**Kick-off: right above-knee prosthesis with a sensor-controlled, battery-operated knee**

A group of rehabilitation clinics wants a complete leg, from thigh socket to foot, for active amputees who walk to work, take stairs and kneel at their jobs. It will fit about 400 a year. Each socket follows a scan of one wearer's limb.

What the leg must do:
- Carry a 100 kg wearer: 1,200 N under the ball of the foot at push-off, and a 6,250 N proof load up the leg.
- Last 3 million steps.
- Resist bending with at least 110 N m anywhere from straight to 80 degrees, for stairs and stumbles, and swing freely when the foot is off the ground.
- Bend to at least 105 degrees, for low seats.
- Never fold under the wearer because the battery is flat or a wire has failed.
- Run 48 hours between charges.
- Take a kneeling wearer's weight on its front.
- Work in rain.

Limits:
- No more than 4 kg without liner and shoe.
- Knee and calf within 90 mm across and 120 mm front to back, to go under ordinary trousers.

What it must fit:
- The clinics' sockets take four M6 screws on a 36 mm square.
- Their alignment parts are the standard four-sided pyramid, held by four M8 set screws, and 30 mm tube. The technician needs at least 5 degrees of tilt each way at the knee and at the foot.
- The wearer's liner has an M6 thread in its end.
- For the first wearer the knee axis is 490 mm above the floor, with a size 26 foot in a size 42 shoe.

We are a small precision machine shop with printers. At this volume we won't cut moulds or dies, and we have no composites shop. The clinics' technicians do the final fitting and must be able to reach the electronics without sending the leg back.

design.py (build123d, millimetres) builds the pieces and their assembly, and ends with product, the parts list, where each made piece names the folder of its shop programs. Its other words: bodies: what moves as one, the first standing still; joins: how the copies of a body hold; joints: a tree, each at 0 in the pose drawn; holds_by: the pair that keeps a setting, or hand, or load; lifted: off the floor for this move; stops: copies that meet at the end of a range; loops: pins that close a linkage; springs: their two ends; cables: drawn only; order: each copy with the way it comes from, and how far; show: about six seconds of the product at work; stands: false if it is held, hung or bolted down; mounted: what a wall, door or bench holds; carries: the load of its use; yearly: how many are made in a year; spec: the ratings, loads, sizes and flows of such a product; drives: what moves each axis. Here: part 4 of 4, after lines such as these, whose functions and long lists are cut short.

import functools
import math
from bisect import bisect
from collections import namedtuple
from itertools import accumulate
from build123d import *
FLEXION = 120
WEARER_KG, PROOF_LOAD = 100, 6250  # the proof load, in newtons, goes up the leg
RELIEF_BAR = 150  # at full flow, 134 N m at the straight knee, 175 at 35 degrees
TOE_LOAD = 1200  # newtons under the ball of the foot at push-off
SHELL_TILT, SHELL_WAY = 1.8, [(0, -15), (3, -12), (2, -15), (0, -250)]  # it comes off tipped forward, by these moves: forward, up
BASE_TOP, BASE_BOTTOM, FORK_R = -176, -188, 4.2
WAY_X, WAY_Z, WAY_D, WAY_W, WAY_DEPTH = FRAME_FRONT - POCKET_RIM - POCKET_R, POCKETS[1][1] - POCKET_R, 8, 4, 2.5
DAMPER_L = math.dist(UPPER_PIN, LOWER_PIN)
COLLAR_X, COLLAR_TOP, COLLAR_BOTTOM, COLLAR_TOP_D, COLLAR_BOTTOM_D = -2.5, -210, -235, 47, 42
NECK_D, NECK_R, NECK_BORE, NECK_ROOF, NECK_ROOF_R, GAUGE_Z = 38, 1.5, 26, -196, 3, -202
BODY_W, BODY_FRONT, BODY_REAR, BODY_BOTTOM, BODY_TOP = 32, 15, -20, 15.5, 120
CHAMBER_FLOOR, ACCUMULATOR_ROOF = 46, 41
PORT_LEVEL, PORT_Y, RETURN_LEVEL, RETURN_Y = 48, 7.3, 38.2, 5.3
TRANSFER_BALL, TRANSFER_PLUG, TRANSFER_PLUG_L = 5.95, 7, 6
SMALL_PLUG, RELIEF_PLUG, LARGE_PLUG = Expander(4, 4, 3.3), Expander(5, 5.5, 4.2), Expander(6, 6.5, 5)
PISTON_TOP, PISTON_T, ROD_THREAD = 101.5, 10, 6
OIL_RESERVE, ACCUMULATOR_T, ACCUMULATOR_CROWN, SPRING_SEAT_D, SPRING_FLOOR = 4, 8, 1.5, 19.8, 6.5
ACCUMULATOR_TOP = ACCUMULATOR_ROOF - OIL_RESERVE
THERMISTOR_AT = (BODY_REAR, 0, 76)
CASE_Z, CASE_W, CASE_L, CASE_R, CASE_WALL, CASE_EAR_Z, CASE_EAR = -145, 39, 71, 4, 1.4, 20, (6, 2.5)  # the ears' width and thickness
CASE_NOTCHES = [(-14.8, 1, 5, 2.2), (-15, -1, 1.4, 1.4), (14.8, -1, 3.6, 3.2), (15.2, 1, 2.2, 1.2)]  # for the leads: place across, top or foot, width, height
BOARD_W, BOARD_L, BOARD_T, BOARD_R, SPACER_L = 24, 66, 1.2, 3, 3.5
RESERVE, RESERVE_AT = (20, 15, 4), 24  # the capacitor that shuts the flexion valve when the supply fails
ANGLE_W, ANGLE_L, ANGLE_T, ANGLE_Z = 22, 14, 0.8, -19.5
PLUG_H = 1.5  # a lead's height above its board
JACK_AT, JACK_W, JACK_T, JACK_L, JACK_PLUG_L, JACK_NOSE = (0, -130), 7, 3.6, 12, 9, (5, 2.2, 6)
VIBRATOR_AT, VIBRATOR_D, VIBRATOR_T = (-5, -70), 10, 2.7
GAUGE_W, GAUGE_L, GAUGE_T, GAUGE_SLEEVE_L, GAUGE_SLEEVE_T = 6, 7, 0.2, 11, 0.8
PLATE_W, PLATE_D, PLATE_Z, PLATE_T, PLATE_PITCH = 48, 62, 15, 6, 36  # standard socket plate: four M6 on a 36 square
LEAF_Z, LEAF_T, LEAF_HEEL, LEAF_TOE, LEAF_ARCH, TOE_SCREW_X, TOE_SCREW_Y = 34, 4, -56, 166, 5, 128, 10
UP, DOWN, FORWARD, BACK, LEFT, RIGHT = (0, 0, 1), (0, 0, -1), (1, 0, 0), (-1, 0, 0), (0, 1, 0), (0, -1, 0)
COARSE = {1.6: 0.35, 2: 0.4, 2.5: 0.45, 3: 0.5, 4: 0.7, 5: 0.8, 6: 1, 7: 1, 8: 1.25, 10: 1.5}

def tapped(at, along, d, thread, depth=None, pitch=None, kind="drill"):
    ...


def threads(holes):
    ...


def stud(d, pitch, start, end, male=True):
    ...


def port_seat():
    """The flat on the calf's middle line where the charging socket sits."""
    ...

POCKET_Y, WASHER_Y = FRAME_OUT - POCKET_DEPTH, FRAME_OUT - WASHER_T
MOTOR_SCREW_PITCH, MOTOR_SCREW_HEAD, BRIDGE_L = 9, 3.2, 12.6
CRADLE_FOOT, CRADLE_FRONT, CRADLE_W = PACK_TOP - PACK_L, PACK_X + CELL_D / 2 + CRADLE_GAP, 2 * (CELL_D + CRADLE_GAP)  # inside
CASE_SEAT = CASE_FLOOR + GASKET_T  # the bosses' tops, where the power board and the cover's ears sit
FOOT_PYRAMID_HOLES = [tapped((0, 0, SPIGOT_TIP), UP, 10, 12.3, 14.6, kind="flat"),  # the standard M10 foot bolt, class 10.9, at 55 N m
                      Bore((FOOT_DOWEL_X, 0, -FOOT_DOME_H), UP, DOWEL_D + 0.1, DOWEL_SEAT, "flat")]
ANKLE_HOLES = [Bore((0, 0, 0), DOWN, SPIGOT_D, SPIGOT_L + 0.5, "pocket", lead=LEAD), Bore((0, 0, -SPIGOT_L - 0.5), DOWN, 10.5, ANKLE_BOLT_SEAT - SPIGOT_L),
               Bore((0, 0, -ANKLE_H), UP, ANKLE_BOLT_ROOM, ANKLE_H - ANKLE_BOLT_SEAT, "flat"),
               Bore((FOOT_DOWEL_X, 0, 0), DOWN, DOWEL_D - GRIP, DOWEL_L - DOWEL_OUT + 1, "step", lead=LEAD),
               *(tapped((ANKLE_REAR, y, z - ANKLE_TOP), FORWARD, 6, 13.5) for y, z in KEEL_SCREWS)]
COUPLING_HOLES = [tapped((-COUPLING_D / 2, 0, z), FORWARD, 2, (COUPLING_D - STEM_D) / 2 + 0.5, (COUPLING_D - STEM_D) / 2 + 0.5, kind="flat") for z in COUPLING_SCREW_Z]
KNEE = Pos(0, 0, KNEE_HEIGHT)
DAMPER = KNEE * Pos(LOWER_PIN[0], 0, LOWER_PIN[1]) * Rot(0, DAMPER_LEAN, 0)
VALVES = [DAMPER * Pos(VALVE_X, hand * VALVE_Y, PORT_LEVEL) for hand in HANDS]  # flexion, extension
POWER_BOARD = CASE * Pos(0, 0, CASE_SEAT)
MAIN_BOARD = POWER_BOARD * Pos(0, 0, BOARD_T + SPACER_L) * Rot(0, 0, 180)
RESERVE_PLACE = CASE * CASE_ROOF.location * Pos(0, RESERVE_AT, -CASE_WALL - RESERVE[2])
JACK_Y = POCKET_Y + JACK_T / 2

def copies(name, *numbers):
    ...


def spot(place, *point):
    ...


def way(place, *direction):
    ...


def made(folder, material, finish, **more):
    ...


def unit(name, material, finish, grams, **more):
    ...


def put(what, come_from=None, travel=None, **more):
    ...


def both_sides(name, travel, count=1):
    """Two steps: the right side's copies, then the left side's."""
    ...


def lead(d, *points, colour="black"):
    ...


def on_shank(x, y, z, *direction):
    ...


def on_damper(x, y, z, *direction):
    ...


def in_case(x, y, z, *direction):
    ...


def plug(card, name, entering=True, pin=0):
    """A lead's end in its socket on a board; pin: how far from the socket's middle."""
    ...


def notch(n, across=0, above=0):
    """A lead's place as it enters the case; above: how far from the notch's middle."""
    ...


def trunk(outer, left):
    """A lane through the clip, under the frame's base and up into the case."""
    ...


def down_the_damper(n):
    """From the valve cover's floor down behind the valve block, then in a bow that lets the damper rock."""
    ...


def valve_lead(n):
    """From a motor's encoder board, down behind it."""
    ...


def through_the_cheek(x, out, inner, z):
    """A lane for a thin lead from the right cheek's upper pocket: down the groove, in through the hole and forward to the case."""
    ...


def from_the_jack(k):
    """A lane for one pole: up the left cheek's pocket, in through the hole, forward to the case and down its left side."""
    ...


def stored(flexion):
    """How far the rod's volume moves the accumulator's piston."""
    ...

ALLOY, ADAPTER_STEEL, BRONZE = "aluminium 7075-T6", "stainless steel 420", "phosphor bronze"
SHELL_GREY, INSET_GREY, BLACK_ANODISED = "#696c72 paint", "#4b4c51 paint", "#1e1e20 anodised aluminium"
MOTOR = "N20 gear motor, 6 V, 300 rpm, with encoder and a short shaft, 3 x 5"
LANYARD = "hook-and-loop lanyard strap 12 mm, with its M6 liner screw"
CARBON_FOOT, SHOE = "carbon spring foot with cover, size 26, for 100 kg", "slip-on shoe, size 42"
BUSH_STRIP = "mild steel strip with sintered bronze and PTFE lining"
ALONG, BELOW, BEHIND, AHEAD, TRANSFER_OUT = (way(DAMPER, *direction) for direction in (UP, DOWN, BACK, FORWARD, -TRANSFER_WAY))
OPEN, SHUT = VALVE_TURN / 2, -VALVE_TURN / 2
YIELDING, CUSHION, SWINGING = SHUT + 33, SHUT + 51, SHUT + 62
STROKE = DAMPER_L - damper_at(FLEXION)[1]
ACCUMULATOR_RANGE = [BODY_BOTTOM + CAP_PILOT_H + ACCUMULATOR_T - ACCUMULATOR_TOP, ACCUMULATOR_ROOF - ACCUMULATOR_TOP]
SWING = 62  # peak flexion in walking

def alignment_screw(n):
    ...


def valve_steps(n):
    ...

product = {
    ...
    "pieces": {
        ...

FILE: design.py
        "Case base": made("case_base", "aluminium 6061-T6", BLACK_ANODISED),
        "Case gasket": made("case_gasket", "foam", "black foam"),
        "Case cover": made("case_cover", "resin", "dark grey plastic"),
        "Angle lid": made("angle_lid", "PC", "dark grey plastic"),
        "Main board": made("main_board", "FR4", "green"),
        "Power board": made("power_board", "FR4", "green"),
        "Angle board": made("angle_board", "FR4", "green"),
        "Shell": made("shell", "resin", SHELL_GREY),
        "Right inset": made("right_inset", "resin", INSET_GREY),
        "Left inset": made("left_inset", "resin", INSET_GREY),
        "Right surround": made("right_surround", "resin", INSET_GREY),
        "Left surround": made("left_surround", "resin", INSET_GREY),
        "Pivot cap": made("pivot_cap", "aluminium 6061-T6", "#7d8087 anodised aluminium"),
        "Pylon": made("pylon", ALLOY, "#d9c566 anodised aluminium"),
        "Tube adapter": made("tube_adapter", ADAPTER_STEEL, "stainless steel"),
        "Foot pyramid": made("foot_pyramid", ADAPTER_STEEL, "stainless steel", threads=threads(FOOT_PYRAMID_HOLES)),
        "Ankle block": made("ankle_block", ALLOY, BLACK_ANODISED, threads=threads(ANKLE_HOLES)),
        "Keel plate": made("keel_plate", "aluminium 6061-T6", BLACK_ANODISED),
        **{name: {"bought": size} for name, size in {
            "Socket screw": "ISO7380 M6x16", "Pin lock screw": "ISO4026 M4x5", "Shaft screw": "ISO10642 M5x10",
            "Dowel": "ISO2338 4x12", "Clamp bolt": "ISO4762 M6x20", "Foot bolt": "ISO4762 M10x20", "End cap screw": "ISO4762 M3x20",
            "Gland seal": "ORING 21x2", "Bore seal": "ORING 19x1.8", "Accumulator seal": "ORING 21x1.5",
            "Sleeve seal": "ORING 8x1", "Nose seal": "ORING 7x1", "Stem seal": "ORING 3x1",
            "Check ball": "BALL 4", "Fill ball": "BALL 4", "Relief ball": "BALL 3", "Riser plug": "ISO4026 M5x5",
            "Rotor screw": "ISO4026 M2x4", "Coupling screw": "ISO4026 M2x3", "Bridge screw": "ISO4762 M3x30", "Cover screw": "ISO4762 M2.5x20",
            "Cradle screw": "ISO4762 M2x5", "Case screw": "ISO4762 M2x8", "Clip screw": "ISO4762 M3x6", "Shell screw": "ISO4762 M3x8",
            "Board screw": "ISO4762 M2x8", "Angle board screw": "ISO4762 M2x3", "Keel screw": "ISO7380 M6x25"}.items()},
        **{name: {"bought": size, "finish": "zinc steel"} for name, size in (("Alignment screw", "ISO4026 M8x16"), ("Pinch screw", "ISO4762 M5x20"))},
        "Cross pin": unit("hardened dowel pin ISO 8734 6 m6 x 30", "hardened steel", "bright steel", 6.6),
        **{name: unit(f"ball expander sealing plug {plug.d} x {plug.length}, 350 bar", "stainless steel", "stainless steel", grams)
           for name, plug, grams in (("Small plug", SMALL_PLUG, 0.3), ("Relief plug", RELIEF_PLUG, 0.7), ("Large plug", LARGE_PLUG, 1.2))},
        "Transfer ball": unit("steel ball 5.95 mm (15/64 inch)", "hardened steel", "bright steel", 0.9),
        "Transfer plug": unit("set screw M7 x 6", "steel", "blackened steel", 1.4, threads=[stud(TRANSFER_PLUG, 1, 0, -TRANSFER_PLUG_L)]),
        "Motor screw": unit("countersunk screw M1.6 x 3", "stainless steel", "stainless steel", 0.06, threads=[stud(1.6, COARSE[1.6], -0.8, -3)]),
        "Knee bush": unit("flanged composite bush 14 x 16 x 12, flange 22", BUSH_STRIP, "tin-plated steel", 5.6),
        "Circlip": unit("stainless shaft circlip DIN 471 8 x 0.8, groove 7.6 x 0.9", "stainless spring steel", "stainless steel", 0.2, flexible=True),
        "Flanged bush": unit("flanged composite bush 8 x 10 x 9.5, flange 15", BUSH_STRIP, "tin-plated steel", 2.8),
        "Eye bush": unit("wrapped composite bush 8 x 10 x 12", BUSH_STRIP, "tin-plated steel", 2.5),
        "Guide bush": unit("sintered bronze bush 10 x 16 x 8", "sintered bronze", "bronze", 6.6),
        "Rod seal": unit("hydraulic rod seal 10 x 15 x 3.5, polyurethane u-cup, 400 bar", "polyurethane 93 shore a", "blue", 0.35),
        "Piston ring": unit("step-cut PTFE piston ring 24 x 22.1 x 2.3", "PTFE", "#6b5a3c plastic", 0.4, flexible=True),
        "Coupling": unit("miniature Oldham coupling 8 x 9.6, bores 3", "aluminium", "aluminium", 1.1, threads=threads(COUPLING_HOLES)),
        "Wiper": unit("rod wiper 10 x 14 x 2.5", "rubber NBR", "black rubber", 0.3),
        "Angle magnet": unit("ring magnet 28 x 23 x 2.5, magnetised across", "neodymium", "nickel", 3.8),
        "Valve motor": unit(MOTOR, "steel", "zinc steel", 10.5, threads=threads(tapped((x, 0, 0), DOWN, 1.6, 1.5) for x in (-MOTOR_SCREW_PITCH / 2, MOTOR_SCREW_PITCH / 2))),
        "Valve motor shaft": unit(MOTOR, "steel", "steel", 1.5),
        "Oil thermistor": unit("NTC thermistor 10 k in a 3 mm sleeve", "brass", "brass", 0.3),
        "Strain gauge": unit("foil strain gauge, half bridge, 1 k", "polyimide", "amber plastic", 0.01),
        "Battery pack": unit("lithium-ion battery pack 2S 18650, 7.2 V 3.35 Ah, with protection and thermistor", "steel", "blue plastic", 100),
        "Vibrator": unit("coin vibration motor 10 x 2.7, 3 V 0.25 W", "steel", "steel", 1),
        "Charging socket": unit("sealed magnetic charging socket, two poles, 12 V 2 A, with a lead", "brass", "dark grey plastic", 2),
        "Charging jack": unit("sealed in-line connector, two poles, keyed, 12 V 2 A: jack", "PA6", "black plastic", 0.4),
        "Charging plug": unit("sealed in-line connector, two poles, keyed, 12 V 2 A: plug", "PA6", "black plastic", 0.4),
        "Heat pad": unit("self-adhesive thermal gap pad 10 x 12, 3 W/mK, 1.25 pressed to 1", "silicone", "blue rubber", 0.4),
        "Reserve capacitor": unit("pulse supercapacitor 22 mF 12 V, 20 x 15 x 4", "steel", "steel", 2.5),
        "Vent membrane": unit("self-adhesive acoustic vent 6 mm, porous PTFE", "fabric", "white fabric", 0.01),
        "Board spacer": unit("solder-on round spacer M2 x 3.5, bore 2.2, outside 4", "brass", "tin-plated steel", 0.25),
        "Gauge sleeve": unit("adhesive-lined heat-shrink sleeve 52 mm, 3 to 1", "polyolefin rubber", "black rubber", 1.1, flexible=True),
        "Lead clip": unit("nylon P-clip 3.6 mm, M3", "PA6", "black plastic", 0.3),
        "Socket laminate": unit("lamination stock: carbon fibre braid, a dyed stockinette and acrylic resin", "carbon fibre laminate", "#b7aec2 paint", 400),
        "Lanyard": unit(LANYARD, "fabric", "white fabric", 5),
        "Lanyard screw": unit(LANYARD, "stainless steel", "stainless steel", 3.5),
        "Keel": unit(CARBON_FOOT, "carbon fibre laminate", "black", 95),
        "Sole leaf": unit(CARBON_FOOT, "carbon fibre laminate", "black", 55),
        "Heel wedge": unit(CARBON_FOOT, "rubber", "grey rubber", 30),
        "Toe screw": unit(CARBON_FOOT, "steel", "blackened steel", 3),
        "Toe nut": unit(CARBON_FOOT, "steel", "zinc steel", 1.5),
        "Foot cover": unit(CARBON_FOOT, "foam", "#d8b596 foam", 210),
        "Sock": unit("ankle sock", "fabric", "#ece8e2 fabric", 20, prop=True),
        "Shoe upper": unit(SHOE, "fabric", "#252628 fabric", 110, prop=True),
        "Shoe sole": unit(SHOE, "foam", "#4a4a4c rubber", 190, prop=True),
    },
    "bodies": {
        "thigh": ["Socket-1"],
        "shank": [
            "Frame-1", "Main shaft-1", "Extension pad-1", "Flexion pad-1", "Lower pin-1", "Tube clamp-1", "Pinch screw-1", "Gauge sleeve-1",
            "Battery cradle-1", "Battery pack-1", "Case base-1", "Case gasket-1", "Case cover-1", "Main board-1", "Power board-1", "Reserve capacitor-1",
            "Vent membrane-1", "Angle board-1", "Angle lid-1", "Vibrator-1", "Lead clip-1", "Clip screw-1", "Heat pad-1", "Shell-1", "Right inset-1", "Left inset-1",
            "Charging socket-1", "Charging jack-1", "Charging plug-1", "Right surround-1", "Left surround-1",
            "Pylon-1", "Tube adapter-1", "Foot pyramid-1", "Foot bolt-1", "Ankle block-1", "Keel-1", "Keel plate-1",
            "Sole leaf-1", "Heel wedge-1", "Foot cover-1", "Sock-1", "Shoe upper-1", "Shoe sole-1", *copies("Alignment screw", 5, 6, 7, 8),
            *(copy for name in ("Clamp bolt", "Shell screw", "Cradle screw", "Case screw", "Board spacer", "Board screw", "Keel screw") for copy in copies(name, 1, 2, 3, 4)),
            *(copy for name in ("Dowel", "Shaft washer", "Shaft screw", "Circlip", "Strain gauge", "Angle board screw",
                                "Pivot cap", "Toe screw", "Toe nut") for copy in copies(name, 1, 2))],
        "damper": [
            "Cylinder-1", "End cap-1", "Gland-1", "Guide bush-1", "Rod seal-1", "Wiper-1", "Gland seal-1", "Accumulator spring-1", "Inner spring-1", "Relief ball-1",
            "Relief spring-1", "Relief plug-1", "Motor bridge-1", "Oil thermistor-1", "Valve cover-1", "Cover screw-1", "Fill ball-1", "Riser plug-1",
            "Transfer ball-1", "Transfer plug-1", "Vent membrane-2",
            *(copy for name in ("Small plug", "End cap screw", "Motor screw") for copy in copies(name, 1, 2, 3, 4)),
            *(copy for name in ("Flanged bush", "Check ball", "Check spring", "Large plug", "Valve sleeve", "Sleeve seal", "Nose seal", "Stem seal", "Valve motor",
                                "Bridge screw") for copy in copies(name, 1, 2))],
        "rod": ["Piston rod-1", "Piston-1", "Bore seal-1", "Piston ring-1", "Rod eye-1", "Eye bush-1"],
        "accumulator": ["Accumulator piston-1", "Accumulator seal-1"],
        **{body: [f"{name}-{n}" for name in ("Valve rotor", "Coupling", "Rotor screw", "Coupling screw", "Valve motor shaft")]
           for n, body in ((1, "flexion rotor"), (2, "extension rotor"))},
    },
    "joins": [
        *([copy, "Knee head-1", "press"] for name in ("Knee bush", "Cross pin") for copy in copies(name, 1, 2)),
        *([copy, "End cap-1", "press"] for copy in copies("Flanged bush", 1, 2)),
        # Bushes and the wiper are sold oversize for an H7 seat, and are drawn as fitted
        ["Eye bush-1", "Rod eye-1", "press"], ["Guide bush-1", "Gland-1", "press"], ["Wiper-1", "Gland-1", "press"],
        ["Dowel-1", "Frame-1", "press"], ["Dowel-2", "Ankle block-1", "press"],
        ["Socket laminate-1", "Socket-1", "glue"], ["Socket laminate-1", "Anchor plate-1", "glue"],  # by its own resin
        ["Angle magnet-1", "Knee head-1", "glue"], ["Oil thermistor-1", "Cylinder-1", "glue"], ["Anchor plate-1", "Socket-1", "glue"],
        ["Battery pack-1", "Battery cradle-1", "glue"],  # on foam tape; the two are changed as one
        ["Reserve capacitor-1", "Case cover-1", "glue"], ["Vent membrane-1", "Case cover-1", "glue"], ["Case gasket-1", "Case base-1", "glue"],
        *([copy, "Power board-1", "solder"] for copy in copies("Board spacer", 1, 2, 3, 4)),
        *([copy, "Frame-1", "glue"] for copy in ("Extension pad-1", "Flexion pad-1", "Vibrator-1", "Angle lid-1", "Charging jack-1")),
        ["Charging plug-1", "Charging jack-1", "press"], ["Heat pad-1", "Case base-1", "glue"],
        # Each expander's ball is pressed home, and drives the sleeve's ribs into the seat; they are drawn as set
        *([copy, "Cylinder-1", "press"] for copy in ("Relief plug-1", *copies("Small plug", 1, 2, 3, 4), *copies("Large plug", 1, 2))),
        ["Vent membrane-2", "End cap-1", "glue"],
        ["Valve cover-1", "Cylinder-1", "glue"],  # bedded in silicone, which also seals the leads' notches
        # High-strength thread locker, which also seals the piston; all other screws in metal take a medium one that a key undoes.
        ["Piston-1", "Piston rod-1", "glue"], ["Rod eye-1", "Piston rod-1", "glue"], *([copy, "Frame-1", "glue"] for copy in copies("Clamp bolt", 1, 2, 3, 4)),
        *([copy, "Tube clamp-1", "glue"] for copy in (*copies("Strain gauge", 1, 2), "Gauge sleeve-1")),
        # Insets, surrounds and the charging socket sit on foam tape, and peel off for service
        *([copy, "Shell-1", "glue"] for copy in ("Right inset-1", "Left inset-1", "Right surround-1", "Left surround-1", "Charging socket-1")),
        ["Pivot cap-1", "Right surround-1", "glue"], ["Pivot cap-2", "Left surround-1", "glue"],
        ["Pylon-1", "Tube adapter-1", "glue"], ["Pylon-1", "Tube clamp-1", "clamp"],
        ["Lanyard-1", "Socket laminate-1", "tie"],  # round the loop's bar, and hooked on itself
    ],
    "joints": [
        {"name": "knee", "type": "hinge", "on": "thigh", "moves": "shank", "at": spot(KNEE, 0, 0, 0), "axis": list(LEFT), "range": [0, FLEXION],
         "holds_by": "load", "lifted": True},  # the wearer moves it, and the oil behind the valves holds it
        {"name": "damper pin", "type": "hinge", "on": "shank", "moves": "damper", "at": spot(DAMPER, 0, 0, 0), "axis": list(LEFT), "range": [-2.5, 6.5]},
        {"name": "stroke", "type": "slide", "on": "damper", "moves": "rod", "at": spot(DAMPER, 0, 0, BODY_TOP), "axis": ALONG, "range": [-math.ceil(10 * STROKE) / 10, 0]},
        {"name": "accumulator", "type": "slide", "on": "damper", "moves": "accumulator", "at": spot(DAMPER, 0, 0, ACCUMULATOR_TOP), "axis": ALONG,
         "range": ACCUMULATOR_RANGE, "holds_by": "load"},
        *({"name": f"{name} valve", "type": "hinge", "on": "damper", "moves": f"{name} rotor", "at": spot(valve, 0, 0, 0), "axis": ALONG, "range": [SHUT, OPEN]}
          for name, valve in zip(("flexion", "extension"), VALVES)),
    ],
    "loops": [{"between": ["rod", "thigh"], "at": spot(DAMPER, 0, 0, DAMPER_L), "axis": list(LEFT)}],
    "stops": [{"joint": "knee", "at": 0, "between": ["Knee head-1", "Extension pad-1"]},
              {"joint": "knee", "at": FLEXION, "between": ["Knee head-1", "Flexion pad-1"]},
              *({"joint": "accumulator", "at": end, "between": ["Accumulator piston-1", stop]} for end, stop in zip(ACCUMULATOR_RANGE, ("End cap-1", "Cylinder-1")))],
    "springs": [{"copy": copy, "from": ["damper", spot(DAMPER, 0, 0, SPRING_FLOOR)],
                 "to": ["accumulator", spot(DAMPER, 0, 0, ACCUMULATOR_TOP - ACCUMULATOR_CROWN)]} for copy in ("Accumulator spring-1", "Inner spring-1")],
    # The wearer's hip moves the knee and the oil resists it; the battery only turns the two valves.
    "drives": [{"joint": f"{name} valve", "by": [f"Valve motor-{n}", f"Valve motor shaft-{n}"], "rated": 0.01, "peak": 0.04, "speed": 1800}
               for n, name in ((1, "flexion"), (2, "extension"))],

    # Supply rails
    #   10 V, 1.5 A: mains adapter -> charging socket -> its lead and in-line plug -> jack's leads -> diode -> charger on the power board -> pack.
    #     The charger sees 9.3 V at the least, and fills the pack with 0.83 A in under 5 of its timer's 6 hours; the link lead takes its status to the controller.
    #   7.2 V, 1 A peak: pack, with its own protection -> pack lead -> fuse and gauge on the power board -> link lead -> main board
    #   held rail, 6.8 V: through a diode on the main board, and backed by the reserve capacitor -> motor driver, both regulators
    #   3.3 V, 0.25 A: a regulator on each of the two boards -> controller, radio, sensors, encoders; gauge, buzzer, vibrator
    # Drives and sensors
    #   flexion valve motor (0.4 A at stall) and its encoder: driver bridge A on the main board, flexion lead
    #   extension valve motor (0.4 A at stall) and its encoder: driver bridge B, extension lead
    #   oil thermistor: analogue input, oil lead; these three leads end in one plug
    #   knee angle sensor: SPI, angle lead; strain gauges: amplifier, gauge lead; supply sense: analogue input
    #   buzzer and vibrator: transistors on the power board, vibrator lead; inertial sensor and log memory: on the main board
    # There is no stop button. On a fault, a low pack or a lost supply the controller shuts the flexion valve and warns.
    # The reserve capacitor gives 0.23 J for that, and the move takes 0.12 J at most; both valves then stay put without current.
    # If the flexion motor's own lead breaks, nothing shuts its valve: the closing spring, and a motor that it can turn back, are still missing here.
    # Leads with several cores are drawn as one, and without their plugs
    "cables": [
        lead(1.6, *valve_lead(0), *trunk(0.4, -0.85), in_case(15.6, -22, 7.2), in_case(16.4, -8, 8.4), plug(MAIN_BOARD, "damper", pin=4)),
        lead(1.6, *valve_lead(1), *trunk(0.4, 0.85), in_case(17, 0, 6.4), plug(MAIN_BOARD, "damper", pin=-4)),
        lead(1, on_damper(*THERMISTOR_AT, *BACK), on_damper(-29, 0, 75), on_damper(-35.5, 0, 69), *down_the_damper(2), *trunk(-1, 0),
             in_case(14.2, -22, 4.4), in_case(14.4, -17, 6), in_case(15, -6, 6), plug(MAIN_BOARD, "damper")),
        lead(1.5, on_shank(*(port_seat().origin - port_seat().z_dir * 6), *-port_seat().z_dir), on_shank(-40, 8, -152), on_shank(-32, 21, -145),
             on_shank(-22, 27, -132), on_shank(-13, 28, -124), on_shank(-7, 28, -132), on_shank(-10, 27, -150), on_shank(-5, 26.2, -155), on_shank(JACK_AT[0], 25.2, -150, *UP),
             on_shank(JACK_AT[0], JACK_Y, JACK_AT[1] - JACK_PLUG_L, *UP)),  # its loop lets the plug hang out of the inset's window while the shell slides
        *(lead(0.9, *from_the_jack(k), plug(POWER_BOARD, "charge", pin=-2 * k), colour=colour) for k, colour in ((0.5, "red"), (-0.5, "black"))),
        lead(0.6, on_shank(0, -POCKET_Y - ANGLE_T - PLUG_H, ANGLE_Z - ANGLE_L / 2, *DOWN), on_shank(1.5, -21.4, -50), *through_the_cheek(0, 0.35, -16.5, WAY_Z + 0.1),
             *notch(0, -1.8, 0.6), in_case(-17.4, 22, 5.6), in_case(-15, 12, 7.2), in_case(-16, -5, 9.2), plug(MAIN_BOARD, "angle")),  # flat
        *(lead(0.6, on_shank(VIBRATOR_AT[0] + VIBRATOR_D / 2, -POCKET_Y - PLUG_H, VIBRATOR_AT[1] + k, *FORWARD), *through_the_cheek(k, 1.2, -16.2 - k, WAY_Z - 0.8),
               *notch(0, -1.4 - k, -0.55), plug(POWER_BOARD, "vibrator", pin=-k), colour=colour) for k, colour in ((-0.4, "red"), (0.4, "black"))),
        *(lead(0.9, in_case(CASE_NOTCHES[0][0] + 1 + k * 0.95, CRADLE_FOOT - CASE_Z, 3.3, 0, -1, 0), *notch(0, 1 + k * 0.95, -0.55), in_case(-16 + k, 19, 3.2),
               plug(POWER_BOARD, "pack", pin=1.5 * k), colour=colour) for k, colour in ((1, "red"), (0, "white"), (-1, "black"))),  # plus, thermistor, minus
        lead(0.6, plug(POWER_BOARD, "link", False), in_case(-BOARD_W / 2 - 3.5, 0, CASE_SEAT + BOARD_T + PLUG_H + (SPACER_L + BOARD_T) / 2, *UP),
             plug(MAIN_BOARD, "link")),  # flat
        *(lead(0.7, ["shank", spot(RESERVE_PLACE, 6 + 2 * k, -RESERVE[1] / 2, 1), way(RESERVE_PLACE, *RIGHT)], in_case(11, 13 + k, 11.8), in_case(16 - k, 17.5, 10.2),
               plug(MAIN_BOARD, "reserve", pin=k), colour=colour) for k, colour in ((0.5, "red"), (-0.5, "black"))),
        lead(1.2, on_shank(NECK_D / 2 + 0.6, 0, GAUGE_Z + GAUGE_L / 2, *UP), on_shank(19.4, -6, -193), on_shank(17.4, -13.5, -189), *notch(1),
             in_case(-14.4, -20, 5.2), in_case(-14.6, -11, 6.9), in_case(-17, 4, 5.2), in_case(-17, 14, 8.4), plug(MAIN_BOARD, "gauges")),
        lead(0.6, *(on_shank(*Vector(NECK_D / 2 + 0.4, 0, GAUGE_Z).rotate(Axis.Z, turn)) for turn in range(9, 172, 18))),  # joins the two half bridges
    ],
    "order": [
        put("Frame-1"),
        put("Extension pad-1", UP, 40), put("Flexion pad-1", BACK, 45), put("Dowel-1", DOWN, 15),
        {"group": "clamp", "steps": [put("Tube clamp-1"), put("Strain gauge-1", FORWARD, 15), put("Strain gauge-2", BACK, 15), put("Gauge sleeve-1", UP, 25)]},
        put("@clamp", DOWN, 15), put(copies("Clamp bolt", 1, 2, 3, 4), DOWN, 70),
        {"group": "damper", "steps": [
            put("Cylinder-1"),
            *both_sides("Check ball", 20), *both_sides("Check spring", 20), *both_sides("Large plug", 10),
            put("Relief ball-1", BELOW, 30), put("Relief spring-1", BELOW, 30), put("Relief plug-1", BELOW, 10),
            put(copies("Small plug", 1, 2, 3, 4), BEHIND, 10), put("Transfer ball-1", TRANSFER_OUT, 15), put("Transfer plug-1", TRANSFER_OUT, 10),
            {"group": "accumulator", "steps": [put("Accumulator piston-1"), put("Accumulator seal-1", BELOW, 10)]},
            put("@accumulator", BELOW, 25),
            {"group": "piston", "steps": [put("Piston-1"), put("Bore seal-1", BELOW, 10), put("Piston ring-1", BELOW, 10), put("Piston rod-1", ALONG, 12)]},
            put("@piston", ALONG, 35),
            {"group": "gland", "steps": [put("Gland-1"), put("Rod seal-1", BELOW, 15), put("Guide bush-1", BELOW, 12), put("Wiper-1", ALONG, 6), put("Gland seal-1", BELOW, 8)]},
            put("@gland", ALONG, 75),
            {"group": "eye", "steps": [put("Rod eye-1"), put("Eye bush-1", RIGHT, 15)]},
            put("@eye", ALONG, 12),
            {"group": "valve drive", "steps": [
                put("Motor bridge-1"), put(["Valve motor-1", "Valve motor shaft-1"], ALONG, 15), put(["Valve motor-2", "Valve motor shaft-2"], ALONG, 15),
                put(copies("Motor screw", 1, 2, 3, 4), BELOW, 15), *valve_steps(1), *valve_steps(2)]},
            put("Oil thermistor-1", BEHIND, 8), put("@valve drive", ALONG, 85), put(copies("Bridge screw", 1, 2), BELOW, 55),
            # It is filled under vacuum now, at 20 C, with the rod out and the riser up. A setting gauge, screwed into the accumulator's piston and onto the
            # cylinder's foot, holds that piston 4 mm off its roof. The riser is shut without pressure, and the gauge comes off.
            put("Fill ball-1", BELOW, 12), put("Riser plug-1", BELOW, 10),
            put("Inner spring-1", BELOW, 30), put("Accumulator spring-1", BELOW, 30),
            {"group": "end cap", "steps": [put("End cap-1"), *both_sides("Flanged bush", 12), put("Vent membrane-2", AHEAD, 5)]},
            put("@end cap", BELOW, 15), put(copies("End cap screw", 1, 2, 3, 4), BELOW, 35),  # the screws draw the springs in, against the shut-in oil
            put("Valve cover-1", BEHIND, 25), put("Cover screw-1", BEHIND, 25),
            {"group": "head", "steps": [
                put("Knee head-1"), put("Angle magnet-1", RIGHT, 6), *both_sides("Knee bush", 15), put("Knee pyramid-1", UP, 18), put(copies("Cross pin", 1, 2), RIGHT, 35)]},
            put("@head", FORWARD, 40), put("Upper pin-1", RIGHT, 36), put("Pin lock screw-1", UP, 10)]},
        put("@damper", BACK, 70), put("Main shaft-1", RIGHT, 50), *both_sides("Shaft washer", 6), *both_sides("Shaft screw", 15),
        put("Lower pin-1", RIGHT, 50), *both_sides("Circlip", 6), put("Lead clip-1", BACK, 10), put("Clip screw-1", BACK, 12),
        put("Angle board-1", RIGHT, 10), put(copies("Angle board screw", 1, 2), RIGHT, 10), put(["Angle lid-1", "Vibrator-1"], RIGHT, 10),
        put("Charging jack-1", LEFT, 10),  # its leads, and those of angle board and vibrator, go in through the cheeks' holes, and are bedded in silicone
        {"group": "battery", "steps": [put("Battery cradle-1"), put("Battery pack-1", BACK, 25)]},
        put("@battery", FORWARD, 25), put(copies("Cradle screw", 1, 2, 3, 4), FORWARD, 25),
        {"group": "boards", "steps": [
            put("Case base-1"), put(["Case gasket-1", "Heat pad-1"], FORWARD, 5),
            {"group": "power", "steps": [put("Power board-1"), put(copies("Board spacer", 1, 2, 3, 4), FORWARD, 5)]},
            put("@power", FORWARD, 10), put("Main board-1", FORWARD, 10), put(copies("Board screw", 1, 2, 3, 4), FORWARD, 12)]},
        put("@boards", FORWARD, 25),  # all leads are plugged in and the knee is calibrated now, in the open
        {"group": "lid", "steps": [put("Case cover-1"), put("Reserve capacitor-1", BACK, 20), put("Vent membrane-1", LEFT, 5)]},
        put("@lid", FORWARD, 25), put(copies("Case screw", 1, 2, 3, 4), FORWARD, 25),
        {"group": "shell", "steps": [put("Shell-1"), put("Charging socket-1", tuple(port_seat().z_dir), 12)]},  # its plug and lead go through the hole first
        put("@shell", path=[[x, 0, z] for x, z in SHELL_WAY], turn={"at": spot(KNEE, COLLAR_X, 0, BASE_BOTTOM), "axis": list(LEFT), "angle": SHELL_TILT}),
        *both_sides("Shell screw", 20, 2), put("Charging plug-1", path=[[0, 0, -7], [0, 20, 0]]),
        put(["Right inset-1", "Right surround-1"], RIGHT, 15), put(["Left inset-1", "Left surround-1"], LEFT, 15), *both_sides("Pivot cap", 8),
        {"group": "pylon", "steps": [put("Tube adapter-1"), put("Pylon-1", UP, 30)]},
        put("@pylon", DOWN, 40), put("Pinch screw-1", RIGHT, 30),
        {"group": "foot", "steps": [
            put(["Keel-1", "Sole leaf-1", "Heel wedge-1", "Foot cover-1", *copies("Toe screw", 1, 2), *copies("Toe nut", 1, 2)]),
            {"group": "ankle", "steps": [put("Ankle block-1"), put("Dowel-2", UP, 12), put("Foot pyramid-1", UP, 15), put("Foot bolt-1", DOWN, 55)]},
            put("@ankle", FORWARD, 30), put("Keel plate-1", BACK, 10), put(copies("Keel screw", 1, 2, 3, 4), BACK, 30)]},
        put("@foot", DOWN, 25), *(alignment_screw(n) for n in (5, 6, 7, 8)),
        put("Sock-1", in_place="opened"), put(["Shoe upper-1", "Shoe sole-1"], path=[[25, 0, -35], [120, 0, -110]]),  # both stretch over the foot
        {"group": "socket", "steps": [
            put("Socket-1"), put("Anchor plate-1", DOWN, 10), put("Socket laminate-1", in_place="poured"),
            put("Socket adapter-1", DOWN, 15), put(copies("Socket screw", 1, 2, 3, 4), DOWN, 45),  # at 12 N m
            put("Lanyard screw-1", UP, 30), put("Lanyard-1", in_place="threaded"), alignment_screw(1)]},
        put("@socket", path=[[3, 0, 12], [0, 0, 15]]), *(alignment_screw(n) for n in (2, 3, 4)),  # the front one is set with the knee bent
    ],
    "show": [
        {"move": {"flexion valve": YIELDING, "extension valve": OPEN}, "seconds": 0.3},  # heel strike
        {"move": {"knee": 12, "accumulator": stored(12)}, "seconds": 0.5},
        {"move": {"knee": 0, "accumulator": 0}, "seconds": 0.4},
        {"move": {"flexion valve": OPEN}, "seconds": 0.2},  # toe off
        {"move": {"knee": SWING, "accumulator": stored(SWING), "flexion valve": SWINGING}, "seconds": 0.7},
        {"move": {"knee": 0, "accumulator": 0, "extension valve": CUSHION, "flexion valve": YIELDING}, "seconds": 0.7},
        {"move": {"extension valve": OPEN}, "seconds": 0.3},  # sitting down
        {"move": {"knee": FLEXION, "accumulator": stored(FLEXION)}, "seconds": 1.6},
        {"move": {"knee": 0, "accumulator": 0, "extension valve": 0, "flexion valve": SHUT}, "seconds": 1.4},  # standing up, and locked
    ],
    "carries": [{"on": ["Shoe sole-1"], "newtons": 10 * WEARER_KG, "way": list(UP)}],
    "stands": False,
    "mounted": ["Socket-1"],  # the wearer's thigh holds it, in a liner that isn't drawn
    "spec": {
        "grams": 3400,  # an estimate, without liner and shoe
        "volts": 7.2, "run_hours": 48,
        "mates": [["Socket adapter-1", f"holes {PLATE_PITCH}"]],
        "loads": [{"in": "Cylinder-1", "bar": RELIEF_BAR}, {"on": "Ankle block-1", "newtons": PROOF_LOAD, "way": list(UP)},
                  {"on": "Sole leaf-1", "newtons": TOE_LOAD, "way": list(UP), "at": [TOE_SCREW_X, 0, LEAF_Z]}],
        "flows": [{"of": "oil", "bar": RELIEF_BAR, "in": spot(DAMPER, 8, 0, z), "out": spot(DAMPER, 0, 0, ACCUMULATOR_ROOF - 1),
                   "open": {valve: OPEN}, "shut": {valve: SHUT}, "bore": 1}
                  for valve, z in (("flexion valve", PORT_LEVEL + 10), ("extension valve", PISTON_TOP + 2))],
    },
}
